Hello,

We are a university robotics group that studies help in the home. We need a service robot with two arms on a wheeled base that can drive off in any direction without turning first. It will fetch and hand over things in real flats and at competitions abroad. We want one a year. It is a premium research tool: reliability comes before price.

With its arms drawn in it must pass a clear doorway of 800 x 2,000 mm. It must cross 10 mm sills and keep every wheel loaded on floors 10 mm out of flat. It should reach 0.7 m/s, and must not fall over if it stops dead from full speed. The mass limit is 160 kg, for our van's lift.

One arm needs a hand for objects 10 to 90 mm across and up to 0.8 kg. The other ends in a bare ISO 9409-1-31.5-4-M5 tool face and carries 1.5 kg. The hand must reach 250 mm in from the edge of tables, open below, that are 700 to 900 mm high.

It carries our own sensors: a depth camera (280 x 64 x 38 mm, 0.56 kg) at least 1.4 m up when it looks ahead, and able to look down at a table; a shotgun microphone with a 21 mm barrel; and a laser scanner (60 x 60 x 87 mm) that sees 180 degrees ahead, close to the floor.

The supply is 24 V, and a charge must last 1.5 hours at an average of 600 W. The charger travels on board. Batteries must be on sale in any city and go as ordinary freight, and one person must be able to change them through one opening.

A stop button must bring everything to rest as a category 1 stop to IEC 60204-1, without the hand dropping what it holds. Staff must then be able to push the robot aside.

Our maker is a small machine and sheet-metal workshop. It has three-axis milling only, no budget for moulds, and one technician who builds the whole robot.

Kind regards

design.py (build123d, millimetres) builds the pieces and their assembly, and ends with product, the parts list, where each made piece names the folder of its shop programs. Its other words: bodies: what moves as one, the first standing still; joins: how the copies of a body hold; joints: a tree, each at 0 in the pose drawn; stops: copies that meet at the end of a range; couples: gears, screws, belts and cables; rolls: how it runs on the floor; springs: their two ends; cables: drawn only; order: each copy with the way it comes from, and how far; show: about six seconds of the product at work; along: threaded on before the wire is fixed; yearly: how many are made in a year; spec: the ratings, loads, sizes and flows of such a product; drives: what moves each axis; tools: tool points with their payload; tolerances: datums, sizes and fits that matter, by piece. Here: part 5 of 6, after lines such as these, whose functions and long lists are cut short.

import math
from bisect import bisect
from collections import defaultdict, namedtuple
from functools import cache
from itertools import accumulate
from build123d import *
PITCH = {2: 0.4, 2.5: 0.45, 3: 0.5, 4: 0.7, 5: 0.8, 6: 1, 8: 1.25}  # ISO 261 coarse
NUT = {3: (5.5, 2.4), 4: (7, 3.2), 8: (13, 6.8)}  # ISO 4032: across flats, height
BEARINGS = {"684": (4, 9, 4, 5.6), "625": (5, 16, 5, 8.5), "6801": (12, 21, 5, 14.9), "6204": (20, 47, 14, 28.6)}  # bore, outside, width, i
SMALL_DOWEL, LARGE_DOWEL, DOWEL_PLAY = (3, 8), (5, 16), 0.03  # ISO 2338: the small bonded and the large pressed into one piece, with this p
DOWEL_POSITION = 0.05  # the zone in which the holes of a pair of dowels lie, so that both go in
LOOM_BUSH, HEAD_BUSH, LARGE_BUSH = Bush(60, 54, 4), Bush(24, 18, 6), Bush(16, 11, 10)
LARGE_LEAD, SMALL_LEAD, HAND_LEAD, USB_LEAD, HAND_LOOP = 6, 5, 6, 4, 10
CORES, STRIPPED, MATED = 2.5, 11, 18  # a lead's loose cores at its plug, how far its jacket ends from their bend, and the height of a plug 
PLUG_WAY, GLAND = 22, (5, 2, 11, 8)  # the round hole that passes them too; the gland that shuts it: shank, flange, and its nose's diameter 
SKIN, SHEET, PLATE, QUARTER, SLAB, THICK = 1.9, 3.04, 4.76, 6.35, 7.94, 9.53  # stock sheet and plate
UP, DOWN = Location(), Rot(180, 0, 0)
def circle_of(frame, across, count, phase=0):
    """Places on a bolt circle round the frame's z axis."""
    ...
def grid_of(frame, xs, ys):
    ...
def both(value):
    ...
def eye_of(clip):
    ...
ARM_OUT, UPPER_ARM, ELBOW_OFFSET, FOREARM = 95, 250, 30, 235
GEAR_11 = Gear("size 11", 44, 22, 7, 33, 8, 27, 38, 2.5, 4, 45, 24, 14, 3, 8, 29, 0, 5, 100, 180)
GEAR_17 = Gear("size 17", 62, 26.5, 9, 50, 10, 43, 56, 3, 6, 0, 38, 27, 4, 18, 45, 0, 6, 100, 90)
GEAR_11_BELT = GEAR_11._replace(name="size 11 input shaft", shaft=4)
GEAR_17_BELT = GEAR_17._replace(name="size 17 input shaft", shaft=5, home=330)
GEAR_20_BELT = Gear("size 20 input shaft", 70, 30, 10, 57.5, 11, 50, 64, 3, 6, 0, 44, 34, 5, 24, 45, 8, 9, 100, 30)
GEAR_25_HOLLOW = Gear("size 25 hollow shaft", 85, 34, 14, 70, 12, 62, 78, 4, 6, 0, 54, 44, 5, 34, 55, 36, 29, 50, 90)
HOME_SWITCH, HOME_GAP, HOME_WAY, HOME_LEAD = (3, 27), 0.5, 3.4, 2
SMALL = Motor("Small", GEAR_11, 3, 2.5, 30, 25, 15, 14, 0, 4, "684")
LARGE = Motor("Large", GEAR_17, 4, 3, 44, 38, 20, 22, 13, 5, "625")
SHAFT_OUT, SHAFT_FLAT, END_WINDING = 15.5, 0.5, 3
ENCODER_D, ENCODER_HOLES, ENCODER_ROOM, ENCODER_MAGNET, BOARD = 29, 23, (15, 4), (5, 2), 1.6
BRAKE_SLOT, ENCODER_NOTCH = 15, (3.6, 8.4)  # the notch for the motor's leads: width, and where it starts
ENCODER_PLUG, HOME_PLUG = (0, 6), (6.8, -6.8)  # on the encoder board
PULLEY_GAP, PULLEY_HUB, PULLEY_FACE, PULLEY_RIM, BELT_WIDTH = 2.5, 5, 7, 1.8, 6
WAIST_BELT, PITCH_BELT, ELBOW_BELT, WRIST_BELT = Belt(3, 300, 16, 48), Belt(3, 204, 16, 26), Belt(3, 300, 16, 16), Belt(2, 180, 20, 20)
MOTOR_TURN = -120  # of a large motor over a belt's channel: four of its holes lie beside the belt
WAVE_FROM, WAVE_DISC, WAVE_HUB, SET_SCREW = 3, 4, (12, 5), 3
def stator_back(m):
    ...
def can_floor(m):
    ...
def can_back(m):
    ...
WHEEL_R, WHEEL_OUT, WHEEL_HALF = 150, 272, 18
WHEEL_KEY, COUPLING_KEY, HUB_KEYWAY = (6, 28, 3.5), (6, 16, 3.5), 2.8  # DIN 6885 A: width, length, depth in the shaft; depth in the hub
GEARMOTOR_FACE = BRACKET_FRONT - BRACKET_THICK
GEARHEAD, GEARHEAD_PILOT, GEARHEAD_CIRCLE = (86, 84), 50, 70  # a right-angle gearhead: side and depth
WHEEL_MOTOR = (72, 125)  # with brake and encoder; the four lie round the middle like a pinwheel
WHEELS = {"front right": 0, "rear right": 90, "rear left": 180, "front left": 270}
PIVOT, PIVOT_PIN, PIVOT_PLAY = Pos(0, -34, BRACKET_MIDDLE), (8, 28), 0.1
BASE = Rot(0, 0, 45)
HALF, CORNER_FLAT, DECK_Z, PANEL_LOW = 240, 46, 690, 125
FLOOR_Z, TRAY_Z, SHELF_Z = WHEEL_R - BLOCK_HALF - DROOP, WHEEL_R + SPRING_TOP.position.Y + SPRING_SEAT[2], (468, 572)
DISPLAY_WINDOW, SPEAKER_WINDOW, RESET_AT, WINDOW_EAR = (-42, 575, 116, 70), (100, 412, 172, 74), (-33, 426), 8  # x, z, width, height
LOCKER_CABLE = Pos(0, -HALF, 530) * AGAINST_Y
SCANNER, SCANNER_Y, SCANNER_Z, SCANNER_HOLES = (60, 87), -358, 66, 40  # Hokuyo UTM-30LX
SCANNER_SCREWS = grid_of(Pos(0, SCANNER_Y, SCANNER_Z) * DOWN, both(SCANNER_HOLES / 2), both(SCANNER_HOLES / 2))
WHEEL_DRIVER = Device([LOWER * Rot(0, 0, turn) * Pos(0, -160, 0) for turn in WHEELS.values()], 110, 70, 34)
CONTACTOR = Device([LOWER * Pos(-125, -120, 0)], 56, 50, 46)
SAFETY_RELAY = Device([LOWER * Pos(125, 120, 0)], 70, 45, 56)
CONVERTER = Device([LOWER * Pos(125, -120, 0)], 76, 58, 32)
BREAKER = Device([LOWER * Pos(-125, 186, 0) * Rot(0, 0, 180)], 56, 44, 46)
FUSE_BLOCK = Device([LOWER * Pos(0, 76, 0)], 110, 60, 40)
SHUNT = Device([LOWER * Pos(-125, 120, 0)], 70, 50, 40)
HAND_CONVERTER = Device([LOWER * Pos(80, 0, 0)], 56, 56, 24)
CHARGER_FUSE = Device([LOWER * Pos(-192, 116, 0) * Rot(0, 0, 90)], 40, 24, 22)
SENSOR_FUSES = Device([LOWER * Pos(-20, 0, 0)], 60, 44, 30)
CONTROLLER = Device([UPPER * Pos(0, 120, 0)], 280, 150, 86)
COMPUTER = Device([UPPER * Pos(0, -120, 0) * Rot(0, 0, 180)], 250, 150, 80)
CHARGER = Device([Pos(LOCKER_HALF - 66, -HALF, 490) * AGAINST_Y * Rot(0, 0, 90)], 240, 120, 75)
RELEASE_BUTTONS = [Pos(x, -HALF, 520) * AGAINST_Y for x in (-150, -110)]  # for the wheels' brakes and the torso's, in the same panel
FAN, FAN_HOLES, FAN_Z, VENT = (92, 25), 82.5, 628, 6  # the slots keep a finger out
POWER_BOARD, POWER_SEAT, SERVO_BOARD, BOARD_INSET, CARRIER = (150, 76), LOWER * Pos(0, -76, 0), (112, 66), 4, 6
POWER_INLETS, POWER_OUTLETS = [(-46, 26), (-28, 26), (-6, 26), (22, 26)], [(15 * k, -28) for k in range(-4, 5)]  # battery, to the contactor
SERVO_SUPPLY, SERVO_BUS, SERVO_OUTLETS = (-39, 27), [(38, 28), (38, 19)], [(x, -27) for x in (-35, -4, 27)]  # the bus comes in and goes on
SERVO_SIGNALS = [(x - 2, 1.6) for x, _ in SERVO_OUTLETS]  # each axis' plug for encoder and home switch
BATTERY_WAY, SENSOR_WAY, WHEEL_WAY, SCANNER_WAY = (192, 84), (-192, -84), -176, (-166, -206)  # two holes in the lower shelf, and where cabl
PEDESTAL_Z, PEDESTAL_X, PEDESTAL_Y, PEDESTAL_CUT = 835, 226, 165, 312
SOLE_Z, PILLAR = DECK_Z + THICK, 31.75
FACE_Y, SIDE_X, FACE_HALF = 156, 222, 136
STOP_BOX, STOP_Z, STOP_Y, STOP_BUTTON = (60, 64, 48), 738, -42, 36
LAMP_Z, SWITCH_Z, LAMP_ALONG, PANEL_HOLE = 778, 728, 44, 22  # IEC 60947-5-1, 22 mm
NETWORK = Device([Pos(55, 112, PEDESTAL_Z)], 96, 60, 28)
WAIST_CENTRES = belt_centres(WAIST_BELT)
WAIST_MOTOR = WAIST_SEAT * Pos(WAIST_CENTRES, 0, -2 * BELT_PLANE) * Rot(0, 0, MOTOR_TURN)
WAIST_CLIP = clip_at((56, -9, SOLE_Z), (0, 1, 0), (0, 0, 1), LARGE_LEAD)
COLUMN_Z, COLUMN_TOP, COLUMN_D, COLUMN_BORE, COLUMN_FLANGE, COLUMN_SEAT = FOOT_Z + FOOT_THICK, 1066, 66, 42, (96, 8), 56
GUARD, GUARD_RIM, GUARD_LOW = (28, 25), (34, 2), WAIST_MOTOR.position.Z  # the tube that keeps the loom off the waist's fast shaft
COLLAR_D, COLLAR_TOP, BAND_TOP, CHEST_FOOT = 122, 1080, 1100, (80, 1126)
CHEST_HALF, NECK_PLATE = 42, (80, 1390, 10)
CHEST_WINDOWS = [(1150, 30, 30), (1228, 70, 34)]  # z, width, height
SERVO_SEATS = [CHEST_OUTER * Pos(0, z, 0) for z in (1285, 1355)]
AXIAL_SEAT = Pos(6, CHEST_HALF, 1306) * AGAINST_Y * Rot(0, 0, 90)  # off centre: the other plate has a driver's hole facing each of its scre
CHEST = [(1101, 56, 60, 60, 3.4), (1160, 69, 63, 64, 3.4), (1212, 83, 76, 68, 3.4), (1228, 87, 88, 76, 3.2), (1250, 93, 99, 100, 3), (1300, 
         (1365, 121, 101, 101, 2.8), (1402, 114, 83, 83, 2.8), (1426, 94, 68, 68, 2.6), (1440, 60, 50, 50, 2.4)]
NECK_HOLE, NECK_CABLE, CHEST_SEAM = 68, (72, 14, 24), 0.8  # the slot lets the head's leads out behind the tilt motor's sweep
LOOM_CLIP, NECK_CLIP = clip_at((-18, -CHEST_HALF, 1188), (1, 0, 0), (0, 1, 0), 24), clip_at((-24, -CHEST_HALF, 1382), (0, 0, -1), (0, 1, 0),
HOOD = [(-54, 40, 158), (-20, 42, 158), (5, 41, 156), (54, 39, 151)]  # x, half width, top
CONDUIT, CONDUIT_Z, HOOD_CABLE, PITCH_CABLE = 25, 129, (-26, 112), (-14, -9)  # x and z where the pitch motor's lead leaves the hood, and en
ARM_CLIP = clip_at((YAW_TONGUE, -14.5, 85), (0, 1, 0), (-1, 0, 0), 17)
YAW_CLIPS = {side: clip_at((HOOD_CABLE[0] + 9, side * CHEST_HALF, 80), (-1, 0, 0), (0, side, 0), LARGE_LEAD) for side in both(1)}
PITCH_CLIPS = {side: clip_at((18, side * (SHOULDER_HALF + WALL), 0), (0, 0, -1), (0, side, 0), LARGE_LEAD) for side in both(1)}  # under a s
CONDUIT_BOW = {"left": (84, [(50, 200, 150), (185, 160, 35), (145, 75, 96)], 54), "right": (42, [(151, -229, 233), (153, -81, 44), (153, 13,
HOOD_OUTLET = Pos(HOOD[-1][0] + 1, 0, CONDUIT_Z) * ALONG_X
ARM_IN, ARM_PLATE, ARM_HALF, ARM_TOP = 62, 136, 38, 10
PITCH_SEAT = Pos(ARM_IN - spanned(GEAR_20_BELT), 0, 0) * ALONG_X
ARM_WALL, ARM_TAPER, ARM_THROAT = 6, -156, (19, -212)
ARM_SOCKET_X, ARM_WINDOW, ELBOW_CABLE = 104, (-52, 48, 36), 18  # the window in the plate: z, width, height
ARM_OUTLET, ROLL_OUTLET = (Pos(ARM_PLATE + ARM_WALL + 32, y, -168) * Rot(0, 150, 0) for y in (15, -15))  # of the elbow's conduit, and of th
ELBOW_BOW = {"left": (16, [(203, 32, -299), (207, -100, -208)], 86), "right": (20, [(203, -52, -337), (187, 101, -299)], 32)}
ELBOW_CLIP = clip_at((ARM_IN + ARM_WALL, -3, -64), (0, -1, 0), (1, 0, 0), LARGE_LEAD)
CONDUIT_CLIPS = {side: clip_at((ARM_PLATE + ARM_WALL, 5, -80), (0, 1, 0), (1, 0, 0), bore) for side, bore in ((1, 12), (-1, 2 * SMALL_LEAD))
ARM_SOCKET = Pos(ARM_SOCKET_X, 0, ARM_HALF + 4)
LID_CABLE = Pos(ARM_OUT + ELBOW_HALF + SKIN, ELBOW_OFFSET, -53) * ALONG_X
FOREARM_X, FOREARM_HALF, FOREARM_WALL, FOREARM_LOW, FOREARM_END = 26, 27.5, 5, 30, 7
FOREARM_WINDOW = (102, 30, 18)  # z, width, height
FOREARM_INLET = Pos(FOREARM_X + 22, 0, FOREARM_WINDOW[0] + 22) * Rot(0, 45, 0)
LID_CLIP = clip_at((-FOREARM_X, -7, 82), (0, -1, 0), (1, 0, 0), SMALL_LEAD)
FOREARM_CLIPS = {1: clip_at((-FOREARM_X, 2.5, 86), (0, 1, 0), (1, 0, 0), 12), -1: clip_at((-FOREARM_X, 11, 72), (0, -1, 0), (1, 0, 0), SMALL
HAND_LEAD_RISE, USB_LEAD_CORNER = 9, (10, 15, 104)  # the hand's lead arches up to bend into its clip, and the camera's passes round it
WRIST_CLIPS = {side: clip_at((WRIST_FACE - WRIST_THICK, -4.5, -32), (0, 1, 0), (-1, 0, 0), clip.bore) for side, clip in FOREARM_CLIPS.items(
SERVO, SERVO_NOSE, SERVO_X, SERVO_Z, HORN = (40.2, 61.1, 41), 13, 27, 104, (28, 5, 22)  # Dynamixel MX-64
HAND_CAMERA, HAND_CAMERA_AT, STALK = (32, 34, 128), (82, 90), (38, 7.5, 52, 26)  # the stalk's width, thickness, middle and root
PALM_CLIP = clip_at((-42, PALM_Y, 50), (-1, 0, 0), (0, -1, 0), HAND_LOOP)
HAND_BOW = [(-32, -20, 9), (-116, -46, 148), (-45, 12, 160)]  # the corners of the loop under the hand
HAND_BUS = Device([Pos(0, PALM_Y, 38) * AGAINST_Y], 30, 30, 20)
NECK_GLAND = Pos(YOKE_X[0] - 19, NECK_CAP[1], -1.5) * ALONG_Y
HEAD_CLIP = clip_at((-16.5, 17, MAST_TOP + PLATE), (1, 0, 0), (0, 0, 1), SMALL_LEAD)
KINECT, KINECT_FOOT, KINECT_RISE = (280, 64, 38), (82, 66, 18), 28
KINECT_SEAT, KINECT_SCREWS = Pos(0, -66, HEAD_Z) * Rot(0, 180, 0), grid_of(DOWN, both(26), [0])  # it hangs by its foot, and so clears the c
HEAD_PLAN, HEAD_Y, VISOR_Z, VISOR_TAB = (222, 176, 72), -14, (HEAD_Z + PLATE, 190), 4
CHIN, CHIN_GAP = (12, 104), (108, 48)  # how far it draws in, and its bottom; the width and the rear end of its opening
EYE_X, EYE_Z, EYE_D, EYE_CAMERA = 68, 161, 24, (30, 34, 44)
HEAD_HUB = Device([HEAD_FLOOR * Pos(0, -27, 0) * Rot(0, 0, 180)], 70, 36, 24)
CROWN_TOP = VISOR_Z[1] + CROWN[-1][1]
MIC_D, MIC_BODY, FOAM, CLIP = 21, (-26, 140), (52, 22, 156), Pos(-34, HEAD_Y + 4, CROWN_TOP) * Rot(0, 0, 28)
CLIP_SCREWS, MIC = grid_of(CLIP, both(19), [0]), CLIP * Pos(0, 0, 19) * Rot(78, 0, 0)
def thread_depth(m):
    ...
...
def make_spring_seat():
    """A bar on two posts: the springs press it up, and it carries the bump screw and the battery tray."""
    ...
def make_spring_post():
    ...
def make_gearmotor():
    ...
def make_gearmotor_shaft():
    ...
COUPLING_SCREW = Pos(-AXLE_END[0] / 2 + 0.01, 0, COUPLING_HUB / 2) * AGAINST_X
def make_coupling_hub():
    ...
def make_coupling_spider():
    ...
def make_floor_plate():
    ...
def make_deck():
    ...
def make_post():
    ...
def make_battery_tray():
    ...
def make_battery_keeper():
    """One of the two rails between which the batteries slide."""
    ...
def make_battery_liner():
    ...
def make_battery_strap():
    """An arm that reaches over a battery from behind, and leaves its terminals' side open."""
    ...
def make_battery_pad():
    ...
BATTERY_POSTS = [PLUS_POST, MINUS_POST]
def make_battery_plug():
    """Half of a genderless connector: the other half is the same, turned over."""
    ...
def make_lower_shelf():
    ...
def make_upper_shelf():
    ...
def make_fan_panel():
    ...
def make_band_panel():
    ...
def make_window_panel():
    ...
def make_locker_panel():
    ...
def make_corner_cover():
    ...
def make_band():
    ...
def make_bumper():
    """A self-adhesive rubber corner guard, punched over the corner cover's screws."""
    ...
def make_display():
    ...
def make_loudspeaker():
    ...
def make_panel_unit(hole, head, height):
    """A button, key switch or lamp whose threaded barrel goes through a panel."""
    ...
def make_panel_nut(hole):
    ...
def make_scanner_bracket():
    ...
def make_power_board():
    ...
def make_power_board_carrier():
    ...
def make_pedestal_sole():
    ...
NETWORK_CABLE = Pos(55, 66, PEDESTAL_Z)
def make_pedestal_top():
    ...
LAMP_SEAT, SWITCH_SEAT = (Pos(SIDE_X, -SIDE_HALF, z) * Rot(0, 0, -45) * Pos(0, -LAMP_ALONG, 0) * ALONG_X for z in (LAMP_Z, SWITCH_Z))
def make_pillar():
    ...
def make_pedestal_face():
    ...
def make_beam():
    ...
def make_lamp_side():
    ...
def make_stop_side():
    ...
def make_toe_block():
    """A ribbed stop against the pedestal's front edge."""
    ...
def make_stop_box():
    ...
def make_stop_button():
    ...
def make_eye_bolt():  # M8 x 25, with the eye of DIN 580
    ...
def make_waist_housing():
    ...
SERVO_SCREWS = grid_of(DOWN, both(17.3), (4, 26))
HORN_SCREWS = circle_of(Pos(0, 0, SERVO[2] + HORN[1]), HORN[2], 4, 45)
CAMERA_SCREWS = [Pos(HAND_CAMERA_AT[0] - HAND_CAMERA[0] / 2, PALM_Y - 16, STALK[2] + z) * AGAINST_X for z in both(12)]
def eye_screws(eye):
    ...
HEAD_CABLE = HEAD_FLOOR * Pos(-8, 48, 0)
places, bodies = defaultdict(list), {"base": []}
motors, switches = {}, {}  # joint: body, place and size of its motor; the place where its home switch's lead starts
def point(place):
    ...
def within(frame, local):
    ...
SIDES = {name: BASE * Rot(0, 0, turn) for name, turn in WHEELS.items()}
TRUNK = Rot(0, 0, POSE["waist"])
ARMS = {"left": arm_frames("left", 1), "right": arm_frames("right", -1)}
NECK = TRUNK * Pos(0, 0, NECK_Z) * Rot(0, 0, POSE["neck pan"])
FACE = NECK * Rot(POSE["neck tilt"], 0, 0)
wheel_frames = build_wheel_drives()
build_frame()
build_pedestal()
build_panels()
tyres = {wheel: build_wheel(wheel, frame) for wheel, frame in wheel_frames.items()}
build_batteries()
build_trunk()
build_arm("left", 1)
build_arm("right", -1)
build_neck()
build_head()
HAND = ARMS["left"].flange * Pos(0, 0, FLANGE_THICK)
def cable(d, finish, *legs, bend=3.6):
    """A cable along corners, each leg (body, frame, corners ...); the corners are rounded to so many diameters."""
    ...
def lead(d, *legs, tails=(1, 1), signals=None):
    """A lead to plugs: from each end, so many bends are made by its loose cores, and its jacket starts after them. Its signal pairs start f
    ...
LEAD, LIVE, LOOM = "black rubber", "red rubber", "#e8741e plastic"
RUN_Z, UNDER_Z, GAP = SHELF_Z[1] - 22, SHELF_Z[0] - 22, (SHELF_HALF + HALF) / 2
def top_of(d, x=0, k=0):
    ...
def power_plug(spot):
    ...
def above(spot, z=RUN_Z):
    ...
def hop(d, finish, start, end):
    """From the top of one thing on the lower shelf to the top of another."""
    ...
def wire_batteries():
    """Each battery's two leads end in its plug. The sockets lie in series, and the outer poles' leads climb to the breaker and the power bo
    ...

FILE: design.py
def wire_base():
    outlets, minus = [power_plug(spot) for spot in POWER_OUTLETS], power_plug(POWER_INLETS[2])
    hop(8, LIVE, top_of(BREAKER, 14), power_plug(POWER_INLETS[0]))
    hop(8, LIVE, top_of(BREAKER, -14), top_of(CHARGER_FUSE, 12))
    hop(8, LIVE, power_plug(POWER_INLETS[1]), top_of(CONTACTOR, -14))
    hop(8, LIVE, top_of(CONTACTOR, 14), power_plug(POWER_INLETS[3]))
    hop(8, LIVE, top_of(CONTACTOR, 14), top_of(FUSE_BLOCK, -48))
    hop(8, LEAD, minus, top_of(FUSE_BLOCK, 48))
    hop(5, LEAD, top_of(FUSE_BLOCK, -35), top_of(SHUNT))
    hop(4, LEAD, outlets[0], top_of(SAFETY_RELAY, -24))
    hop(4, LEAD, outlets[1], top_of(CONVERTER, -26))
    hop(4, LEAD, outlets[4], top_of(HAND_CONVERTER, 16))
    hop(6, LEAD, top_of(CONVERTER), top_of(SENSOR_FUSES, 24))
    hop(3, LEAD, top_of(SAFETY_RELAY, -12), top_of(CONTACTOR))
    for k, ((name, turn), outlet) in enumerate(zip(WHEELS.items(), outlets[5:])):
        hop(6, LEAD, outlet, top_of(WHEEL_DRIVER, -44, k))
        socket, inlet, side = SHELF_Z[0] + SHEET + WHEEL_DRIVER.height / 2, 30 - GEARHEAD[0] / 2 - WHEEL_MOTOR[1], BASE * Rot(0, 0, turn)
        cable(6, LEAD, ("base", side, (-30, -193, socket), (-30, -GAP, socket), (WHEEL_WAY, -GAP, socket), (WHEEL_WAY, -GAP, WHEEL_R)),
              (name + " wheel arm", side, (inlet, -170, WHEEL_R), (inlet, -WHEEL_OUT - GEARMOTOR_FACE + (GEARHEAD[1] - WHEEL_MOTOR[0]) / 2, WHEEL_R)))
    level = SHELF_Z[1] + SHEET + 40
    for outlet, d, side in ((outlets[2], CONTROLLER, 1), (outlets[3], COMPUTER, -1)):
        hole, socket = (-18, 10 * side), d.places[0].position.Y - side * (d.width / 2 - 2)
        cable(5, LEAD, ("base", BASE, outlet, above(outlet), above(hole), above(hole, level), (-18, socket, level)))
    cable(5, LEAD, ("base", BASE, (70, 47, level), (70, -47, level)))
    side = CHARGER.places[0].position.X - CHARGER.width / 2
    for d, finish, (x, z), end in ((5, LIVE, (0, 2.6), top_of(CHARGER_FUSE, -12)), (5, LEAD, (0, -2.6), minus), (3, LEAD, (-3.7, 0), top_of(SAFETY_RELAY, 24))):
        z += LOCKER_CABLE.position.Z
        cable(d, finish, ("base", SIDES["rear right"], (side, -HALF - 38, z), (x, -HALF - 38, z), (x, -190, z), (x, -140, RUN_Z)), ("base", BASE, above(end), end))
    chain = [top_of(WHEEL_DRIVER, 44, k) for k in range(len(WHEELS))]
    cable(3, LEAD, ("base", BASE, (-40, -47, level), (-40, -18, level), (2, -18, level), (2, -18, RUN_Z), above(chain[0]), chain[0]))
    for start, end in zip(chain, chain[1:]):
        hop(3, LEAD, start, end)
    left, relay = SIDES["front left"], top_of(SAFETY_RELAY)
    hop(4, LEAD, top_of(SAFETY_RELAY, 12), chain[1])
    for d, hole, socket in ((4, (8, 22), (50, 47)), (3, (22, -3), (50, -47))):
        cable(d, LEAD, ("base", BASE, relay, above(relay), above(hole), above(hole, level - 12), above(socket, level - 12)))
    for button in RELEASE_BUTTONS:
        cable(3, LEAD, ("base", BASE, relay, above(relay)), ("base", SIDES["rear left"] * button, (0, RUN_Z - button.position.Z, -56), (0, 0, -56), (0, 0, -26)))
    display, speaker, fan, sensors = (top_of(SENSOR_FUSES, x) for x in (-24, -12, 0, 12))

    def down(dx, dy):
        """Through the lower shelf, behind the loudspeaker."""
        x, y = SENSOR_WAY[0] + dx, SENSOR_WAY[1] + dy
        return (x, y, RUN_Z), (x, y, UNDER_Z + 14), (x + 22, y, UNDER_Z + 2)

    cable(3, LEAD, ("base", BASE, display, above(display)), ("base", left, (DISPLAY_WINDOW[0], -170, RUN_Z), (DISPLAY_WINDOW[0], -200, SHELF_Z[1] - 10), (DISPLAY_WINDOW[0], -222, SHELF_Z[1] - 10)))
    for start, y in (((speaker, above(speaker)), 2), (((-50, -47, level), (-50, -2, level), (-18, -2, level), (-18, -2, RUN_Z)), -2)):
        cable(3, LEAD, ("base", BASE, *start, *down(4, y)), ("base", left, *((y - SENSOR_WAY[1], x, SPEAKER_WINDOW[1]) for x in (-166, -190))))
    cable(5, LEAD, ("base", BASE, sensors, above(sensors, RUN_Z - 20), (12, -16, RUN_Z), (12, -16, level - 12), (30, -47, level - 12)))
    cable(3, LEAD, ("base", BASE, fan, above(fan)), ("base", SIDES["rear left"], (-70, -GAP, RUN_Z), (-70, -GAP, FAN_Z), (-FAN[0] / 2, -GAP, FAN_Z)))
    cable(3, LEAD, ("base", BASE, relay, above(relay), *down(3, 6)), ("base", left, (RESET_AT[0], -170, RESET_AT[1]), (RESET_AT[0], -HALF + 26, RESET_AT[1])))
    cable(4, LEAD, ("base", BASE, (-60, -47, level), (-60, -16, level), (-8, -20, level), (-8, -20, RUN_Z), *down(3, -6), (*SCANNER_WAY, UNDER_Z - 20), (*SCANNER_WAY, FLOOR_Z + 9)),
          ("base", UP, (30, -275, FLOOR_Z + 9), (26, -305, FLOOR_Z + 9), (20, SCANNER_Y + SCANNER[0] / 2, FLOOR_Z + 2)))
    floor = SOLE_Z + 14
    for hole, ends in (((4, 20), [(UP, (-150, STOP_Y, STOP_Z)), (UP, (-SIDE_X, STOP_Y, STOP_Z))]), ((20, 4), [(LAMP_SEAT, (0, 0, -70)), (LAMP_SEAT, (0, 0, -26))]),
                       ((18, -10), [(SWITCH_SEAT, (0, 0, -70)), (SWITCH_SEAT, (0, 0, -26))])):
        cable(3, LEAD, ("base", BASE, relay, above(relay), above(hole), above(hole, floor)), ("base", UP, (0, -60, floor)), *(("base", frame, p) for frame, p in ends))
    hole = (-2, 23)  # of the second stop button's lead, which passes behind the waist's motor
    cable(3, LEAD, ("base", BASE, relay, above(relay), above(hole), above(hole, floor)),
          ("base", UP, (0, 60, floor), (150, 60, floor), (170, -STOP_Y, STOP_Z), (SIDE_X, -STOP_Y, STOP_Z)))
    x, y, _ = NETWORK_CABLE.position
    cable(4, LEAD, ("base", BASE, (40, -47, level), (40, -10, level), (12, 14, level + 20), (12, 14, floor)), ("base", UP, (x, y, floor + 20), (x, y, PEDESTAL_Z + 14), (x, y + 18, PEDESTAL_Z + 14)))
    return level


def motor_plug(name, spot=ENCODER_PLUG):
    """Where a joint's cable ends: on the encoder board's socket."""
    host, place, m = motors[name]
    return host, place * Pos(0, 0, can_back(m)) * DOWN, (*spot, BOARD + 2.2)


def servo_plug(seat, spot):
    """A lead's first corners: out of a servo board's plug."""
    return "trunk", seat, (*spot, CARRIER + BOARD), (*spot, CARRIER + BOARD + MATED + 9)


def ring(across, count, phase=0):
    return [(p.position.X, p.position.Y) for p in circle_of(UP, across, count, phase)]


def reverse(*legs):
    return [(body, frame, *reversed(spots)) for body, frame, *spots in reversed(legs)]


# Where the leads lie side by side: in the guard tube, in an arm's clip and conduit, and in the elbow's conduit
LANES, ARM_LANES = ring(GUARD[1] - 7, 8) + [(-2.3, 0), (2.7, 0)], ring(11, 6)
ELBOW_LANES = {1: [(-1.6, -3), (3, -1.2), (-2, 2.5), (3, 3.2)], -1: [(-2.5, 0), (2.5, 0)]}  # wrist pitch, tool roll, hand, camera
WINDOW_Z, BACK = CHEST_WINDOWS[1][0], TRUNK * Rot(0, 0, 180)


def climb(lane, start, end):
    """From that height in the base up one lane of the guard tube, through the clip in the chest, and on to that height."""
    (x, y), (_, over, z) = LANES[lane], eye_of(LOOM_CLIP)
    return ("base", UP, (x, y, start), (x, y, GUARD_LOW - 6)), ("trunk", TRUNK, (x, y, COLUMN_TOP), (x, y, BAND_TOP + 6), (x, y - over, z - 16), (x, y - over, end))


def from_board(turn, seat, spot, x, z):
    """From an outer board's plug down to the chest plate's window, and through it."""
    place = turn * SERVO_SEATS[seat]
    over = [(x, -CHEST_HALF - 40, WINDOW_Z + 36)] * bool(seat or spot[1] > 0)
    return servo_plug(place, spot), ("trunk", turn, *over, (x, -CHEST_HALF - 27, WINDOW_Z + z))


def wire_trunk(level):
    inner, (bus_in, bus_out) = TRUNK * AXIAL_SEAT, SERVO_BUS
    for k, (d, lane, turn, seat) in enumerate(((6, 5, TRUNK, 0), (5, 6, TRUNK, 1), (6, 1, BACK, 0), (5, 2, BACK, 1), (5, 4, None, None))):
        fuse, z = top_of(FUSE_BLOCK, 14 * k - 21), 4 + 7 * (k % 2)
        inside = [("trunk", turn, (-22, -CHEST_HALF + 36, WINDOW_Z + z)), *reverse(*from_board(turn, seat, SERVO_SUPPLY, -29, z))] if turn else reverse(servo_plug(inner, SERVO_SUPPLY))
        lead(d, ("base", BASE, fuse, above(fuse)), *climb(lane, RUN_Z, WINDOW_Z - 26), *inside, tails=(0, 1))
    lead(5, ("base", BASE, (20, 47, level)), *climb(8, level, WINDOW_Z - 20), ("trunk", TRUNK, (-10, 7, WINDOW_Z + 30)), *reverse(servo_plug(inner, bus_in)), tails=(0, 1))
    lead(5, servo_plug(inner, bus_out), ("trunk", TRUNK, (29, -14, WINDOW_Z + 4)), *reverse(*from_board(TRUNK, 0, bus_in, 29, 4)))
    lead(5, *from_board(TRUNK, 1, bus_out, 29, 11), *reverse(*from_board(BACK, 0, bus_in, 29, 11)))
    for turn in (TRUNK, BACK):
        lower, upper = within(turn, SERVO_SEATS)
        lead(5, servo_plug(lower, bus_out), *reverse(servo_plug(upper, bus_in)))
    (x, _, z), signals = eye_of(WAIST_CLIP), [servo_plug(inner, spot) for spot in SERVO_SIGNALS]
    lead(LARGE_LEAD, servo_plug(inner, SERVO_OUTLETS[0]), *reverse(*climb(0, z + 1, WINDOW_Z - 14)), ("base", UP, (x + 22, 0, z)), motor_plug("waist"), signals=signals[0])
    lead(SMALL_LEAD, servo_plug(inner, SERVO_OUTLETS[1]), ("trunk", TRUNK, (16, -6, NECK_PLATE[1] - 24)), motor_plug("neck pan"), signals=signals[1])
    out = NECK_CABLE[0]

    def to_neck(side):
        """Through the clip, up the neck plate's slot and out of the back cover."""
        _, y, z = eye_of(NECK_CLIP)
        x, across = 2.7 * side, 2.5 * side - y
        return "trunk", TRUNK, (52, across, z), (x, across, z), (x, across, NECK_PLATE[1] + 16), (x, out, CHEST[-1][0] - 8)

    gland = NECK_GLAND.position
    lead(SMALL_LEAD, servo_plug(inner, SERVO_OUTLETS[2]), to_neck(-1), ("neck", NECK, (-18, out + 24, 2), (gland.X, out + 12, gland.Z), (gland.X, gland.Y - 1, gland.Z)),
         tails=(1, 0), signals=signals[2])
    cable(CORES, LEAD, ("neck", NECK, (gland.X, gland.Y - 1, gland.Z), (gland.X, gland.Y - 4, gland.Z)), motor_plug("neck tilt"))
    (x, y, floor), socket = HEAD_CABLE.position, HEAD_HUB.places[0].position.Y + HEAD_HUB.width / 2

    def to_hub(dx, dy, plug):
        return "head", FACE, (x + dx, y + dy, CHIN[1] - 12), (x + dx, y + dy, floor + 22), (plug, socket, floor + 14)

    u, v, w = eye_of(HEAD_CLIP)
    cable(5, LEAD, ("base", BASE, (20, -47, level), (20, -10, level)), *climb(3, level + 20, WINDOW_Z - 16), ("trunk", TRUNK, (48, 20, WINDOW_Z + 24)), to_neck(1),
          ("head", FACE, (0, 124, 4), (u, 100, w), (u, v - 34, w), (u, v - 34, w + 38)), to_hub(0, 2.5, -4))
    cable(4, LEAD, ("head", FACE, (-22, KINECT_SEAT.position.Y + KINECT[1] / 2, 84), (-22, -8, 84)), to_hub(-2.2, -2, -14))
    for side in both(1):
        cable(3, LEAD, ("head", FACE, *((side * u, v, floor + 14) for u, v in ((22, socket), (22, -6), (EYE_X, -6), (EYE_X, HEAD_Y - 13)))))
    cable(3, LEAD, ("head", FACE * MIC, (0, 0, MIC_BODY[0]), (0, 0, MIC_BODY[0] - 24)), ("head", FACE, (-40, 84, CROWN_TOP), (-30, 84, CHIN[1] - 12)), to_hub(2.4, -2, 8))


def wire_shoulder(name, side, level):
    a, turn, block = ARMS[name], TRUNK if side > 0 else BACK, f"{name} shoulder"

    def to_hood(k, top):
        """The arm's lead k from its board, through the clip, and over the yaw bracket's tongue."""
        (u, v), x, z = ARM_LANES[k], (-18, 12, 6, -12, 0, 18)[k], 4 if k > 2 else -6
        return *from_board(turn, k // 3, SERVO_OUTLETS[k % 3], x, z), ("trunk", turn, (x, v - 4, WINDOW_Z + z)), ("trunk", a.shoulder, *((eye_of(ARM_CLIP)[0] + u, v, w) for w in (56, top - u)))

    def to_conduit(k):
        u, v = ARM_LANES[k]
        return "trunk", a.shoulder, (-60, v, CONDUIT_Z - 6 - u), (-22, v, CONDUIT_Z + 5 - u), (16, v, CONDUIT_Z + 5 - u), (HOOD[-1][0] - 14, v, CONDUIT_Z - u)

    signals = [servo_plug(seat, spot) for seat in within(turn, SERVO_SEATS) for spot in SERVO_SIGNALS]
    lead(LARGE_LEAD, *to_hood(0, 124), ("trunk", a.shoulder, (-22, 0, 123)), motor_plug(f"{name} shoulder yaw"), signals=signals[0])
    (x, y, z), (u, v, w) = eye_of(YAW_CLIPS[side]), eye_of(PITCH_CLIPS[side])
    lead(LARGE_LEAD, *to_hood(1, 120), ("trunk", a.shoulder, (x, 4 * side, HOOD_CABLE[1]), (x, y, HOOD_CABLE[1]), (x, y, z - 34)),
         (block, a.block, (-6, 100 * side, w), (u + 28, 92 * side, w), (u + 28, v, w), (0, v, w), (-30, 26 * side, w), (-45, 4 * side, -42)), motor_plug(f"{name} shoulder pitch"), signals=signals[1])
    for k in range(2, 6):
        lead(LARGE_LEAD if k == 2 else SMALL_LEAD, *to_hood(k, CONDUIT_Z - 6), to_conduit(k), tails=(1, 0), signals=signals[k])
    if side > 0:
        supply = top_of(HAND_CONVERTER, -16)
        cable(3, LEAD, ("base", BASE, supply, above(supply), (-12, 18, RUN_Z), (-12, 18, level - 24), (-20, -47, level - 24)))
        for k, d, lane, start, z in ((0, HAND_LEAD, 7, (supply, above(supply)), RUN_Z), (1, USB_LEAD, 9, ((10, -47, level),), level)):
            cable(d, LEAD, ("base", BASE, *start), *climb(lane, z, WINDOW_Z - 16), ("trunk", a.shoulder, *((-88, ARM_LANES[k][1], w) for w in (40, CONDUIT_Z - 8 - ARM_LANES[k][0]))), to_conduit(k))
    first, bow, last = CONDUIT_BOW[name]
    cable(CONDUIT, LOOM, ("trunk", a.shoulder * HOOD_OUTLET, (0, 0, -15), (0, 0, first)), ("trunk", a.shoulder, *bow), (f"{name} upper arm", a.upper * ARM_SOCKET, (0, 0, last), (0, 0, -16)), bend=2.2)


def wire_arm(name, side):
    a = ARMS[name]
    upper, elbow, forearm, wrist = (f"{name} {link}" for link in ("upper arm", "elbow link", "forearm", "wrist"))

    def from_socket(k, z):
        u, v = ARM_LANES[k]
        return upper, a.upper, (ARM_SOCKET_X + u, v, ARM_HALF - 12), (ARM_SOCKET_X + u, v, z)

    x, y, z = eye_of(ELBOW_CLIP)
    lead(LARGE_LEAD, from_socket(2, 4), (upper, a.upper, (x, y, z + 18), (x, y, z - 22)), motor_plug(f"{name} elbow"), tails=(0, 1))
    under, low, lid = eye_of(CONDUIT_CLIPS[1])[0], ARM_WINDOW[0] - 10, a.elbow * Pos(0, (side - 1) * ELBOW_OFFSET, 0) * LID_CABLE
    lead(SMALL_LEAD, from_socket(3, -14), (upper, a.upper, (under, ROLL_OUTLET.position.Y, low)), (upper, a.upper * ROLL_OUTLET, (0, 0, -50), (0, 0, 22)),
         (upper, a.upper, (under + 32, 0, -UPPER_ARM - 14)), (elbow, lid, (0, 0, 46), (0, 0, -18)), motor_plug(f"{name} forearm roll"), tails=(0, 1))
    (x, y, _), sizes = eye_of(CONDUIT_CLIPS[side]), (SMALL_LEAD, SMALL_LEAD, HAND_LEAD, USB_LEAD)
    for d, k, (u, v) in zip(sizes, (4, 5, 0, 1), ELBOW_LANES[side]):
        cable(d, LEAD, from_socket(k, -14), (upper, a.upper, (x + u, y + v, low), (x + u, y + v, -122 - u)), (upper, a.upper * ARM_OUTLET, (-u, v, -12)))
    first, bow, last = ELBOW_BOW[name]
    cable(ELBOW_CABLE, LOOM, (upper, a.upper * ARM_OUTLET, (0, 0, -12), (0, 0, first)), (upper, a.upper, *bow), (forearm, a.forearm * FOREARM_INLET, (0, 0, last), (0, 0, -12)), bend=2.8)

    def to_lid(k, x, y, rise=0, by=()):
        """Out of the conduit, over the wrist's motor, and down inside the lid."""
        u, v = ELBOW_LANES[side][k]
        return (forearm, a.forearm * FOREARM_INLET, (-u, v, -12), (-u, v, -31)), (forearm, a.forearm, *by, (x, y, FOREARM_WINDOW[0] + 1 + u + rise))

    x, y, z = eye_of(LID_CLIP)
    lead(SMALL_LEAD, *to_lid(0, x, y), (forearm, a.forearm, (x, y, z - 17)), motor_plug(f"{name} wrist pitch"), tails=(0, 1))

    def across_wrist(k, du, dv, **way):
        """Through the lid's other clip, in a bow over the wrist's axis, and through the wrist's clip."""
        (p, y, _), (u, v, w) = eye_of(FOREARM_CLIPS[side]), eye_of(WRIST_CLIPS[side])
        return (*to_lid(k, p + du, y + dv, **way), (forearm, a.forearm, (p + du, y + dv, FOREARM_LOW - 4), (du - 27, y + dv - 2, 2)),
                (wrist, a.wrist, (u + du, v + dv, w + 12), (u + du, v + dv, w - (22 if k == 1 else 6))))

    u, v, w = eye_of(WRIST_CLIPS[side])
    lead(SMALL_LEAD, *across_wrist(1, 0, -3.3 * (side > 0)), (wrist, a.wrist, (u + 4, -24 * side, -66)), motor_plug(f"{name} tool roll"), tails=(0, 2))
    if side > 0:
        flange, bus, (p, q, r) = f"{name} flange", HAND_BUS.places[0].position, eye_of(PALM_CLIP)
        cable(HAND_LEAD, LEAD, *across_wrist(2, -2.4, 1.7, rise=HAND_LEAD_RISE))
        cable(USB_LEAD, LEAD, *across_wrist(3, 2.7, 2.4, by=[USB_LEAD_CORNER]))
        cable(HAND_LOOP, LEAD, (wrist, a.wrist, (u, v + 2, w - 6), (u, v + 2, w - 40)), (flange, HAND, *HAND_BOW, (p, q, r + 65), (p, q, r - 5)), bend=3.1)
        lead(HAND_LEAD, (flange, HAND, (p + 2, q, r - 5), (p + 2, q, r - 19), (-HAND_BUS.length / 2, 14, bus.Z)), tails=(0, 1))
        x, z = HAND_CAMERA_AT[0], HAND_CAMERA_AT[1] - HAND_CAMERA[2] / 2
        cable(USB_LEAD, LEAD, (flange, HAND, (p - 3, q, r - 5), (p - 3, q, 26), (-20, 0, 26), (34, 0, 26), (54, 2, z - 20), (x, 4, z - 20), (x, 4, z)))
        for x in both(8):
            cable(3, LEAD, (flange, HAND, (x, bus.Y - HAND_BUS.height, bus.Z), (x, -6, bus.Z), (2 * x, -6, SERVO_Z + SERVO_NOSE - SERVO[1])))


def wire_motors():
    for host, place, m in motors.values():
        r = lead_radius(m)
        past_brake = [(0, BRAKE_SLOT + 1.5, stator_back(m)), (0, BRAKE_SLOT + 1.5, can_floor(m) + 8)] if m.brake else [(0, r, stator_back(m))]
        cable(1.8, LIVE, (host, place, *past_brake, (0, r, can_floor(m)), (0, r, can_back(m))))


def wire_switches():
    """A home switch's lead leaves behind its reducer and goes to the motor's encoder board: straight along the can, or round the belt."""
    under, lane, (window, _, _), (slot, _, _) = ARM_PLATE + ARM_WALL + 3, FOREARM_X + 3, ARM_WINDOW, FOREARM_WINDOW
    _, y, z = home_spot(GEAR_20_BELT, PITCH_SEAT).position
    ways = {"waist": [("base", WAIST_MOTOR * Rot(0, 0, -MOTOR_TURN), (-WAIST_CENTRES, GEAR_25_HOLLOW.circle / 2, -12), (-30, 20, can_back(LARGE) - 6))]}
    for name, a in ARMS.items():
        ways[f"{name} shoulder pitch"] = [(f"{name} shoulder", a.block, (-20, y, z), (-46, 6, -44))]
        ways[f"{name} elbow"] = [(f"{name} upper arm", a.upper, (under + 3, -14, 24 - UPPER_ARM), (under, -24, -206), (under, -24, -100), (under, -8, window - 10), (110, -8, window - 10), (80, 4, -90))]
        ways[f"{name} wrist pitch"] = [(f"{name} forearm", a.forearm, (lane + 2, 0, -17), (lane, 15, -8), (lane, 20.5, 20), (lane, 20.5, 50), (lane + 2, 14, 84), (lane + 3, 11, slot - 5), (-15, 4, slot - 5))]
    for name, start in switches.items():
        host, place, m = motors[name]
        along = [(host, home_spot(m.gear, place), (0, 0, can_back(m) - BOARD - 5))]
        cable(HOME_LEAD, LEAD, (host, start, (0, 0, 0)), *ways.get(name, along), motor_plug(name, HOME_PLUG))


wire_batteries()
socket_level = wire_base()
wire_trunk(socket_level)
for arm in (("left", 1), ("right", -1)):
    wire_shoulder(*arm, socket_level)
    wire_arm(*arm)
wire_motors()
wire_switches()


# ================================================================ parts list
def made(material, finish, folder=None):
    return {"folder": folder, "material": material, "finish": finish}


def dowelled(holes, play=DOWEL_PLAY):
    """Close positions for a piece's dowel holes, from the face that they open in and the first two of them."""
    inside = [point(hole * Pos(0, 0, -2)) for hole in holes]
    return {"datums": [point(holes[0] * Pos(LARGE_DOWEL[0], 0, 0)), *inside[:2]], "features": [{"at": at, "d": LARGE_DOWEL[0] + play, "position": DOWEL_POSITION} for at in inside]}


def bought(name, finish, material, grams, *threads):
    return {"bought": name, "finish": finish, "material": material, "grams": grams, "threads": [t for group in threads for t in group]}


def threads(holes, m, depth=None, male=False, pitch=None):
    return [{"male": male, "d": m, "pitch": pitch or PITCH[m], "from": point(p), "to": point(p * Pos(0, 0, -(depth or thread_depth(m))))} for p in holes]


def reducer(g, grams, m=None):
    name, kind = f"strain wave reducer {g.name} {g.ratio}:1, sealed, with crossed-roller output bearing", "Reducer " + g.name
    hub = threads([wave_screw(m) * Pos(0, 0, (WAVE_HUB[0] - m.shaft) / 2 + SHAFT_FLAT)], SET_SCREW, (WAVE_HUB[0] - m.shaft) / 2) if m else []
    return {kind + " circular spline": bought(name, "blackened steel", "steel", grams[0]),
            kind + " flexspline": bought(name, "steel", "steel", grams[1], threads(output_ring(g, Pos(0, 0, g.length)), g.out_screw, g.race)),
            kind + " wave generator": bought(name, "steel", "steel", grams[2], hub)}


def pulley(pitch, teeth, bore, grams, kind="Pulley"):
    wall = pulley_radius(pitch, teeth) + PULLEY_RIM - bore / 2
    hub = threads([pulley_screw(bore) * Pos(0, 0, wall + SHAFT_FLAT)], SET_SCREW, wall)
    return {f"{kind} {teeth} bore {bore}": bought(f"{kind.lower()} for a {pitch} mm GT timing belt, {teeth} teeth, bore {bore}", "aluminium", "aluminium", grams, hub)}


def panel_unit(name, finish, hole, grams):
    return bought(name, finish, "PA6", grams, threads([UP], hole, 12, True, 1))


def standard(name):
    """The catalogue name of a screw, from its piece's name."""
    kind, _, size = name.split()
    return {"bought": f"{ {'Cap': 'ISO4762', 'Button': 'ISO7380', 'Set': 'ISO4026'}[kind]} {size}", "finish": "stainless steel" if kind == "Button" else "blackened steel"}


ALUMINIUM, BENDING, STEEL, PRINTED = "aluminium 6061-T6", "aluminium 5052-H32", "mild steel S235", "PETG"
BRIGHT, BLACK, GREY, DARK = "aluminium", "#1c1c1e anodised aluminium", "#6e6a68 anodised aluminium", "#4d4741 anodised aluminium"
PALE, WHITE, RED, SOOT = "#dcd9d8 paint", "#f4f1ee paint", "#dc3c3c paint", "#1a1a1a paint"
MADE = {
    **{name: made(ALUMINIUM, BRIGHT) for name in ("Bearing block", "Motor bracket", "Drive plate", "Pivot lug", "Spring seat", "Spring post", "Deck", "Post", "Battery keeper", "Beam", "Toe block", "Castor block",
                                                  "Waist housing", "Guard tube", "Collar", "Small motor plate", "Large motor plate", "Small magnet cup", "Large magnet cup", "Chest plate", "Neck plate", "Head plate")},
    **{name: made(ALUMINIUM, BLACK) for name in ("Pedestal sole", "Small motor can", "Large motor can", "Chest foot", "Shoulder block", "Upper arm", "Arm plate", "Left elbow", "Right elbow",
                                                 "Forearm", "Wrist", "Tool flange", "Hand adapter", "Finger", "Neck yoke", "Head mast")},
    **{name: made(ALUMINIUM, DARK) for name in ("Pedestal top", "Pillar", "Column foot", "Column")},
    **{name: made(ALUMINIUM, "#a9a9a6 anodised aluminium") for name in ("Outer wheel half", "Inner wheel half", "Pedestal face")},
    "Yaw bracket": made(ALUMINIUM, GREY),
    **{name: made(BENDING, PALE) for name in ("Fan panel", "Band panel", "Window panel", "Locker panel", "Corner cover", "Locker", "Battery door")},
    **{name: made(BENDING, BRIGHT) for name in ("Lower shelf", "Upper shelf", "Battery tray", "Battery strap")},
    **{name: made(BENDING, BLACK) for name in ("Elbow lid", "Forearm lid", "Palm", "Cradle")},
    **{name: made(BENDING, "#7d7870 paint") for name in ("Lamp side", "Stop side")},
    "Red corner cover": made(BENDING, RED, "corner_cover"), "Band": made(BENDING, RED),
    "Floor plate": made(STEEL, "#3a3a3a paint"), "Scanner bracket": made(STEEL, SOOT),
    "Axle": made("steel C45", "steel"), "End washer": made("stainless steel 303", "stainless steel"),
    "Small motor shaft": made("stainless steel 303", "stainless steel"), "Large motor shaft": made("stainless steel 303", "stainless steel"),
    **{name: made(PRINTED, WHITE) for name in ("Chest front", "Chest back", "Shoulder cap", "Arm cover", "Arm cap", "Forearm cover", "Wrist cover", "Crown", "Microphone clip")},
    **{name: made(PRINTED, "black plastic") for name in ("Shoulder cover", "Neck cap", "Camera stalk", "Servo board carrier", "Power board carrier")},
    "Column sleeve": made(PRINTED, "#4d4741 paint"), "Shoulder hood": made(PRINTED, "#454242 paint"), "Visor": made(PRINTED, "#2b2620 paint"), "Chin": made(PRINTED, "#a8a29e paint"),
    **{f"Home flag {n}": made("stainless steel 430", "stainless steel") for n in (11, 17, 20, 25)},
    "Finger pad": made("rubber NBR", "black rubber"),
    **{name: made("FR4", "green") for name in ("Encoder board", "Servo board", "Power board")},
}
GEARMOTOR = "right-angle brushless servo gearmotor 24 V 200 W, bevel and planetary 50:1, with encoder and power-off brake"
ROLLER, BRAKE, SERVO_NAME = "omni wheel roller 46 x 30, polyurethane 90 Shore A, two ball bearings on an 8 mm pin", "spring-applied brake 24 V 0.32 N m", "serial bus servo MX-64, 12 V, 200:1"
STOP = "emergency stop button in its box, two break contacts"
BOUGHT = {
    **reducer(GEAR_11, (85, 40, 20), SMALL), **reducer(GEAR_17, (200, 110, 50), LARGE), **reducer(GEAR_11_BELT, (105, 40, 20)), **reducer(GEAR_17_BELT, (250, 110, 50)),
    **reducer(GEAR_20_BELT, (340, 155, 70)), **reducer(GEAR_25_HOLLOW, (600, 240, 150)),
    **pulley(2, 20, 4, 5, "Flanged pulley"), **pulley(3, 16, 5, 6, "Flanged pulley"), **pulley(2, 20, 4, 4), **pulley(3, 16, 5, 6), **pulley(3, 26, 8, 16), **pulley(3, 48, 36, 24),
    **{f"Belt {b.length} on {b.wheel}": bought(f"{b.pitch} mm GT timing belt {b.length} x {BELT_WIDTH}", "black rubber", "rubber", 4) for b in (WAIST_BELT, PITCH_BELT, ELBOW_BELT, WRIST_BELT)},
    "Small stator": bought("frameless motor 25 x 15, 24 V 30 W, 0.06 N m", "copper", "steel", 22), "Small rotor": bought("frameless motor 25 x 15, 24 V 30 W, 0.06 N m", "nickel", "steel", 11),
    "Large stator": bought("frameless motor 38 x 20, 24 V 80 W, 0.22 N m", "copper", "steel", 78), "Large rotor": bought("frameless motor 38 x 20, 24 V 80 W, 0.22 N m", "nickel", "steel", 40),
    "Brake coil": bought(BRAKE, "zinc steel", "steel", 65), "Brake disc": bought(BRAKE, "#6b4a2b plastic", "steel", 9),
    "Encoder magnet": bought("encoder disc magnet 5 x 2, NdFeB N35H, diametrically magnetised", "nickel", "steel", 0.3),
    "Home switch": bought("inductive proximity switch in a 3 x 27 barrel, 24 V PNP, 1 mm range, with lead and plug", "stainless steel", "stainless steel", 1.2),
    **{f"Wave washer {m.bearing}": {**bought(f"preload wave washer for bearing {m.bearing}", "blackened steel", "spring steel", 0.1), "flexible": True} for m in (SMALL, LARGE)},
    **{"P-clip" if d == HAND_LOOP else f"P-clip {d}": bought(f"P-clip for {d} mm of cable", "black plastic", "PA6", grams) for d, grams in ((5, 0.5), (6, 0.5), (10, 0.8), (12, 0.9), (17, 1.1), (24, 1.4))},
    "Lead gland": bought(f"slit strain-relief bush for a {SMALL_LEAD} mm cable in a {PLUG_WAY} mm hole", "black rubber", "rubber NBR", 3),
    "Dowel 3x8": {"bought": "ISO2338 3x8"}, "Dowel 5x16": {"bought": "ISO2338 5x16"}, "Dowel 8x28": {"bought": "ISO2338 8x28"},
    "Insert M3x6": {"bought": "INSERT M3x6"}, "Clinch nut M4": {"bought": "CLINCH M4"},
    "O-ring 31x1": {"bought": "ORING 31x1", "material": "rubber NBR"}, "O-ring 47x1": {"bought": "ORING 47x1", "material": "rubber NBR"},
    **{f"Bearing {name} {ring} ring": {"bought": "BEARING " + name} for name in BEARINGS for ring in ("inner", "outer")},
    "Roller": bought(ROLLER, "#8f9091 rubber", "polyurethane", 62), "Roller pin": bought(ROLLER, "steel", "steel", 23),

    "Key 6x6x28": bought("parallel key DIN 6885 A 6 x 6 x 28", "steel", "steel", 7), "Key 6x6x16": bought("parallel key DIN 6885 A 6 x 6 x 16", "steel", "steel", 4),
    "Gearmotor": bought(GEARMOTOR, "#303234 paint", "steel", 3900, threads(GEARMOTOR_SCREWS, 6)), "Gearmotor shaft": bought(GEARMOTOR, "steel", "steel", 150),
    "Coupling hub": bought("jaw coupling hub size 24, bore 19 with keyway", "steel", "steel", 370, threads([COUPLING_SCREW * Pos(0, 0, 18)], 5, 18)),
    "Coupling spider": bought("jaw coupling spider size 24, 98 Shore A, 60 N m", "red rubber", "rubber", 20),
    "Battery": bought("sealed lead-acid battery 12 V 55 Ah", "#2c2c2e plastic", "ABS", 17700, threads(BATTERY_POSTS, 6)),
    "Battery pad": bought("self-adhesive EPDM foam 10 thick with a PTFE face, cut to 40 x 60", "black foam", "foam", 4),
    "Terminal fuse": bought("battery terminal fuse 100 A in its holder", "black plastic", "PBT-GF30", 70),
    "Cable lug": bought("crimp lug 16 mm2 M6, with its sleeve", "copper", "copper", 12), "Terminal cap": bought("insulating cap for an M6 battery terminal", "black rubber", "rubber", 4),
    "Battery liner": bought("self-adhesive EPDM foam 10 thick, cut to 90 x 40", "black foam", "foam", 5),
    **{name: bought("two-pole battery connector SB50 with 16 mm2 contacts, 120 A", "#8c8e90 plastic", "PC", 40) for name in ("Battery socket", "Battery plug")},
    "Charger fuse": bought("bolt-down fuse 20 A in its covered holder", "black plastic", "PBT-GF30", 35),
    "Sensor fuse block": bought("four-way blade fuse block 12 V 30 A, with return bar and cover", "black plastic", "PBT-GF30", 70),
    "Wheel spring": bought("polyurethane compression spring 32 x 13.5 x 80, 70 Shore A, 75 N/mm", "yellow rubber", "polyurethane", 62),
    "Pivot bush": bought("flanged plain bearing 8 x 10 x 12, PTFE lined", "bronze", "steel", 3),
    "Fan": bought("fan 92 x 25, 12 V 2 W, 70 m3/h", "black plastic", "PBT-GF30", 100),
    "Wheel driver": bought("brushless servo driver 24 V 20 A, with quick-stop input and its own brake supply", "#274a7a paint", "aluminium", 350),
    "Contactor": bought("contactor 24 V coil, 100 A", "black plastic", "PBT-GF30", 350), "Safety relay": bought("two-channel safety relay 24 V with radio stop and three delayed contacts", "yellow plastic", "PA6", 220),
    "Converter": bought("DC-DC converter 24 V to 12 V 150 W", "aluminium", "aluminium", 280), "Breaker": bought("circuit breaker and main switch 24 V 80 A", "black plastic", "PBT-GF30", 150),
    "Fuse block": bought("six-way blade fuse block 24 V 100 A, with return bar and cover", "black plastic", "PBT-GF30", 190),
    "Shunt regulator": bought("shunt regulator 24 V, clamps at 30 V, 15 A peak, with its resistor", "aluminium", "aluminium", 200),
    "Hand converter": bought("DC-DC converter 24 V to 12 V 100 W", "aluminium", "aluminium", 130),
    "Torso controller": bought("real-time control computer 24 V 60 W", "#55585c paint", "steel", 5500), "Computer": bought("fanless perception computer 24 V 90 W", "#202226 paint", "aluminium", 4000),
    "Charger": bought("battery charger 24 V 15 A, double insulated, with fused mains inlet, fused output and inhibit contact", "aluminium", "aluminium", 2600), "Network switch": bought("Ethernet switch 12 V 4 W", "#77736d paint", "steel", 250),
    "Display": bought("battery and status display 12 V 2 W", "black plastic", "ABS", 160, threads(window_screws(DISPLAY_WINDOW), 3, 6)),
    "Loudspeaker": bought("active loudspeaker 12 V 10 W", "#222222 plastic", "ABS", 550, threads(window_screws(SPEAKER_WINDOW), 3, 6)),
    **{name: panel_unit("push button 16 mm 24 V 3 A", "#77736d plastic", 16, 15) for name in ("Reset button", "Release button")},
    "Warning lamp": panel_unit("LED beacon 22 mm 24 V 1 W", "#e8803a plastic", PANEL_HOLE, 45),
    "Key switch": panel_unit("key switch 22 mm 24 V", "black plastic", PANEL_HOLE, 50),
    **{f"Panel nut M{hole}": bought(f"panel nut M{hole} x 1", "nickel", "brass", 6, threads([Pos(0, 0, 4)], hole, 4, pitch=1)) for hole in (16, PANEL_HOLE)},
    "Stop box": bought(STOP, "#d8c040 plastic", "PC", 140, threads(grid_of(DOWN, [0], both(18)), 4)), "Stop button": bought(STOP, "#8a1512 plastic", "PA6", 20),
    "Eye bolt": bought("long-shank lifting eye bolt M8 x 25, 140 kg", "zinc steel", "steel", 60, threads([UP], 8, 25, True)),
    "Bumper": bought("self-adhesive rubber corner guard, cut to 442", "black rubber", "rubber", 260),
    "Laser scanner": bought("laser range finder UTM-30LX 12 V 8 W", "#1c1a18 plastic", "PC", 210, threads([Pos(0, -SCANNER_Y, -SCANNER_Z) * p for p in SCANNER_SCREWS], 3)),
    "Castor": bought("ball castor 26 on a two-bolt flange, 120 kg", "zinc steel", "steel", 190),
    "Finger servo": bought(SERVO_NAME, "black plastic", "PA6-GF30", 119, threads(SERVO_SCREWS, 2.5)), "Servo horn": bought(SERVO_NAME, BLACK, "aluminium", 7, threads(HORN_SCREWS, 2.5, HORN[1] - 0.2)),
    "Hand bus board": bought("RS-485 servo bus hub 12 V 10 A in its case", "black plastic", "ABS", 35),
    "Hand camera": bought("close-range 3D camera, from 100 mm, USB 5 V 2.5 W", "black plastic", "ABS", 120, threads(CAMERA_SCREWS, 3)),
    "Kinect": bought("Kinect depth camera 12 V 12 W", "black plastic", "ABS", 560, threads(KINECT_SCREWS, 3)),
    "Eye camera": bought("USB camera with lens, 5 V 1 W", "black plastic", "aluminium", 70, threads(eye_screws(UP), 3)), "USB hub": bought("powered USB hub 12 V with audio input", "black plastic", "ABS", 70),
    "Microphone": bought("shotgun microphone 21 mm", SOOT, "aluminium", 95), "Windscreen": bought("foam windscreen for a 21 mm microphone", "#221d20 foam", "foam", 8),
    "Microphone sleeve": bought("rubber shock sleeve for a 21 mm microphone", "black rubber", "rubber NBR", 3),
    **{f"Grommet {b.hole}": bought(f"slit rubber grommet for a {b.hole} mm hole", "black rubber", "rubber NBR", grams) for b, grams in ((LOOM_BUSH, 4), (HEAD_BUSH, 2), (LARGE_BUSH, 2))},
    **{f"Conduit sleeve {d}": bought(f"slit rubber grommet sleeve for a {d} mm conduit", "black rubber", "rubber NBR", 1) for d in (CONDUIT, ELBOW_CABLE)},
    **{f"Nut M{m}": {"bought": f"ISO4032 M{m}"} for m in NUT},
}
PIECES = {**{name: {**entry, "folder": entry["folder"] or name.lower().replace(" ", "_")} for name, entry in MADE.items()}, **BOUGHT,
          **{name: standard(name) for name in places if " screw M" in name}}


def arm_at(name, *angles):
    return {f"{name} {joint}": angle for joint, angle in zip(("shoulder yaw", "shoulder pitch", "elbow", "forearm roll", "wrist pitch", "tool roll"), angles)}


def hand_at(angle):
    return {"upper finger": angle, "lower finger": angle}


SHOW = [
    {"move": {"roll": 400, "neck pan": -35, "neck tilt": 10}, "seconds": 1.3},
    {"move": {"waist": -25, "neck pan": 20, "neck tilt": 30, **arm_at("left", -12, -42, 40, 10, 10, 80), **hand_at(26)}, "seconds": 1.3},
    {"move": hand_at(6), "seconds": 0.5},
    {"move": {"waist": 35, "neck pan": 40, "neck tilt": -8, **arm_at("left", 15, -62, 30, 0, -15, 80), **arm_at("right", -35, -95, 70, 70, 40, 90)}, "seconds": 1.7},
    {"move": hand_at(26), "seconds": 0.4},
    {"move": {"waist": 0, "neck pan": 0, "neck tilt": 0, **arm_at("left", *[0] * 6), **arm_at("right", *[0] * 6), **hand_at(0)}, "seconds": 1.6},
]


def copies(name, piece):
    return [place * piece for place in places[name]]


if __name__ == "__main__":
    assembly = Compound(children=[
        *copies("Floor plate", make_floor_plate()),  # Floor plate
        *copies("Motor bracket", make_motor_bracket()),  # Motor bracket
        *copies("Dowel 8x28", make_pin(*PIVOT_PIN)),  # Dowel 8x28
        *copies("Gearmotor", make_gearmotor()),  # Gearmotor
        *copies("Gearmotor shaft", make_gearmotor_shaft()),  # Gearmotor shaft
        *copies("Coupling hub", make_coupling_hub()),  # Coupling hub
        *copies("Coupling spider", make_coupling_spider()),  # Coupling spider
        *copies("Bearing block", make_bearing_block()),  # Bearing block
        *copies("Bearing 6204 outer ring", make_outer_ring("6204")),  # Bearing 6204 outer ring
        *copies("Bearing 6204 inner ring", make_inner_ring("6204")),  # Bearing 6204 inner ring
        *copies("Axle", make_axle()),  # Axle
        *copies("Key 6x6x16", make_key(*COUPLING_KEY)),  # Key 6x6x16
        *copies("Drive plate", make_drive_plate()),  # Drive plate
        *copies("Dowel 5x16", make_pin(*LARGE_DOWEL)),  # Dowel 5x16
        *copies("Pivot lug", make_pivot_lug()),  # Pivot lug
        *copies("Pivot bush", make_pivot_bush()),  # Pivot bush
        *copies("Spring post", make_spring_post()),  # Spring post
        *copies("Wheel spring", make_wheel_spring()),  # Wheel spring
        *copies("Spring seat", make_spring_seat()),  # Spring seat
        *copies("Nut M8", make_nut(8)),  # Nut M8
        *copies("Battery tray", make_battery_tray()),  # Battery tray
        *copies("Battery liner", make_battery_liner()),  # Battery liner
        *copies("Battery keeper", make_battery_keeper()),  # Battery keeper
        *copies("Battery strap", make_battery_strap()),  # Battery strap
        *copies("Battery pad", make_battery_pad()),  # Battery pad
        *copies("Battery socket", make_battery_plug()),  # Battery socket
        *copies("Battery plug", make_battery_plug()),  # Battery plug
        *copies("Post", make_post()),  # Post
        *copies("Lower shelf", make_lower_shelf()),  # Lower shelf
        *copies("Clinch nut M4", make_clinch_nut()),  # Clinch nut M4
        *copies("Grommet 24", make_grommet(HEAD_BUSH)),  # Grommet 24
        *copies("Wheel driver", make_device(WHEEL_DRIVER)),  # Wheel driver
        *copies("Contactor", make_device(CONTACTOR)),  # Contactor
        *copies("Safety relay", make_device(SAFETY_RELAY)),  # Safety relay
        *copies("Converter", make_device(CONVERTER)),  # Converter
        *copies("Breaker", make_breaker()),  # Breaker
        *copies("Fuse block", make_device(FUSE_BLOCK)),  # Fuse block
        *copies("Shunt regulator", make_device(SHUNT)),  # Shunt regulator
        *copies("Hand converter", make_device(HAND_CONVERTER)),  # Hand converter
        *copies("Charger fuse", make_device(CHARGER_FUSE)),  # Charger fuse
        *copies("Sensor fuse block", make_device(SENSOR_FUSES)),  # Sensor fuse block
        *copies("Power board carrier", make_power_board_carrier()),  # Power board carrier
        *copies("Power board", make_power_board()),  # Power board
        *copies("Upper shelf", make_upper_shelf()),  # Upper shelf
        *copies("Grommet 60", make_grommet(LOOM_BUSH)),  # Grommet 60
        *copies("Torso controller", make_device(CONTROLLER)),  # Torso controller
        *copies("Computer", make_device(COMPUTER)),  # Computer
        *copies("Deck", make_deck()),  # Deck
        *copies("Scanner bracket", make_scanner_bracket()),  # Scanner bracket
        *copies("Pedestal sole", make_pedestal_sole()),  # Pedestal sole
        *copies("P-clip 6", make_p_clip(6)),  # P-clip 6
        *copies("Pillar", make_pillar()),  # Pillar
        *copies("Waist housing", make_waist_housing()),  # Waist housing
        *copies("Large motor can", make_large_motor_can()),  # Large motor can
        *copies("Wave washer 625", make_wave_washer("625")),  # Wave washer 625
        *copies("Large motor shaft", make_large_motor_shaft()),  # Large motor shaft
        *copies("Large rotor", make_rotor(LARGE)),  # Large rotor
        *copies("Brake coil", make_brake_coil()),  # Brake coil
        *copies("Brake disc", make_brake_disc()),  # Brake disc
        *copies("Bearing 625 outer ring", make_outer_ring("625")),  # Bearing 625 outer ring
        *copies("Bearing 625 inner ring", make_inner_ring("625")),  # Bearing 625 inner ring
        *copies("Large stator", make_stator(LARGE)),  # Large stator
        *copies("Large motor plate", make_large_motor_plate()),  # Large motor plate
        *copies("Large magnet cup", make_large_magnet_cup()),  # Large magnet cup
        *copies("Encoder magnet", make_magnet(*ENCODER_MAGNET)),  # Encoder magnet
        *copies("Encoder board", make_encoder_board()),  # Encoder board
        *copies("Reducer size 25 hollow shaft circular spline", make_circular_spline(GEAR_25_HOLLOW)),  # Reducer size 25 hollow shaft circular spline
        *copies("Reducer size 25 hollow shaft flexspline", make_flexspline(GEAR_25_HOLLOW)),  # Reducer size 25 hollow shaft flexspline
        *copies("Flanged pulley 16 bore 5", make_pulley(3, 16, 5, flanged=True)),  # Flanged pulley 16 bore 5
        *copies("Reducer size 25 hollow shaft wave generator", make_wave_generator(GEAR_25_HOLLOW)),  # Reducer size 25 hollow shaft wave generator
        *copies("Pulley 48 bore 36", make_pulley(3, 48, 36)),  # Pulley 48 bore 36
        *copies("Belt 300 on 48", make_belt(WAIST_BELT)),  # Belt 300 on 48
        *copies("Home switch", make_home_switch()),  # Home switch
        *copies("Dowel 3x8", make_pin(*SMALL_DOWEL)),  # Dowel 3x8
        *copies("Home flag 25", make_home_flag_25()),  # Home flag 25
        *copies("Pedestal top", make_pedestal_top()),  # Pedestal top
        *copies("Grommet 16", make_grommet(LARGE_BUSH)),  # Grommet 16
        *copies("Eye bolt", make_eye_bolt()),  # Eye bolt
        *copies("Network switch", make_device(NETWORK)),  # Network switch
        *copies("Pedestal face", make_pedestal_face()),  # Pedestal face
        *copies("Beam", make_beam()),  # Beam
        *copies("Toe block", make_toe_block()),  # Toe block
        *copies("Lamp side", make_lamp_side()),  # Lamp side
        *copies("Warning lamp", make_panel_unit(PANEL_HOLE, 46, 26)),  # Warning lamp
        *copies("Panel nut M22", make_panel_nut(22)),  # Panel nut M22
        *copies("Key switch", make_panel_unit(PANEL_HOLE, 28, 12)),  # Key switch
        *copies("Stop side", make_stop_side()),  # Stop side
        *copies("Stop box", make_stop_box()),  # Stop box
        *copies("Stop button", make_stop_button()),  # Stop button
        *copies("Window panel", make_window_panel()),  # Window panel
        *copies("Display", make_display()),  # Display
        *copies("Loudspeaker", make_loudspeaker()),  # Loudspeaker
        *copies("Reset button", make_panel_unit(16, 19, 5)),  # Reset button
        *copies("Panel nut M16", make_panel_nut(16)),  # Panel nut M16
        *copies("Band panel", make_band_panel()),  # Band panel
        *copies("Locker panel", make_locker_panel()),  # Locker panel
        *copies("Fan panel", make_fan_panel()),  # Fan panel
        *copies("Fan", make_fan()),  # Fan
        *copies("Nut M4", make_nut(4)),  # Nut M4
        *copies("Release button", make_panel_unit(16, 19, 5)),  # Release button
        *copies("Red corner cover", make_corner_cover()),  # Red corner cover
        *copies("Corner cover", make_corner_cover()),  # Corner cover
        *copies("Bumper", make_bumper()),  # Bumper
        *copies("Band", make_band()),  # Band
        *copies("Charger", make_charger()),  # Charger
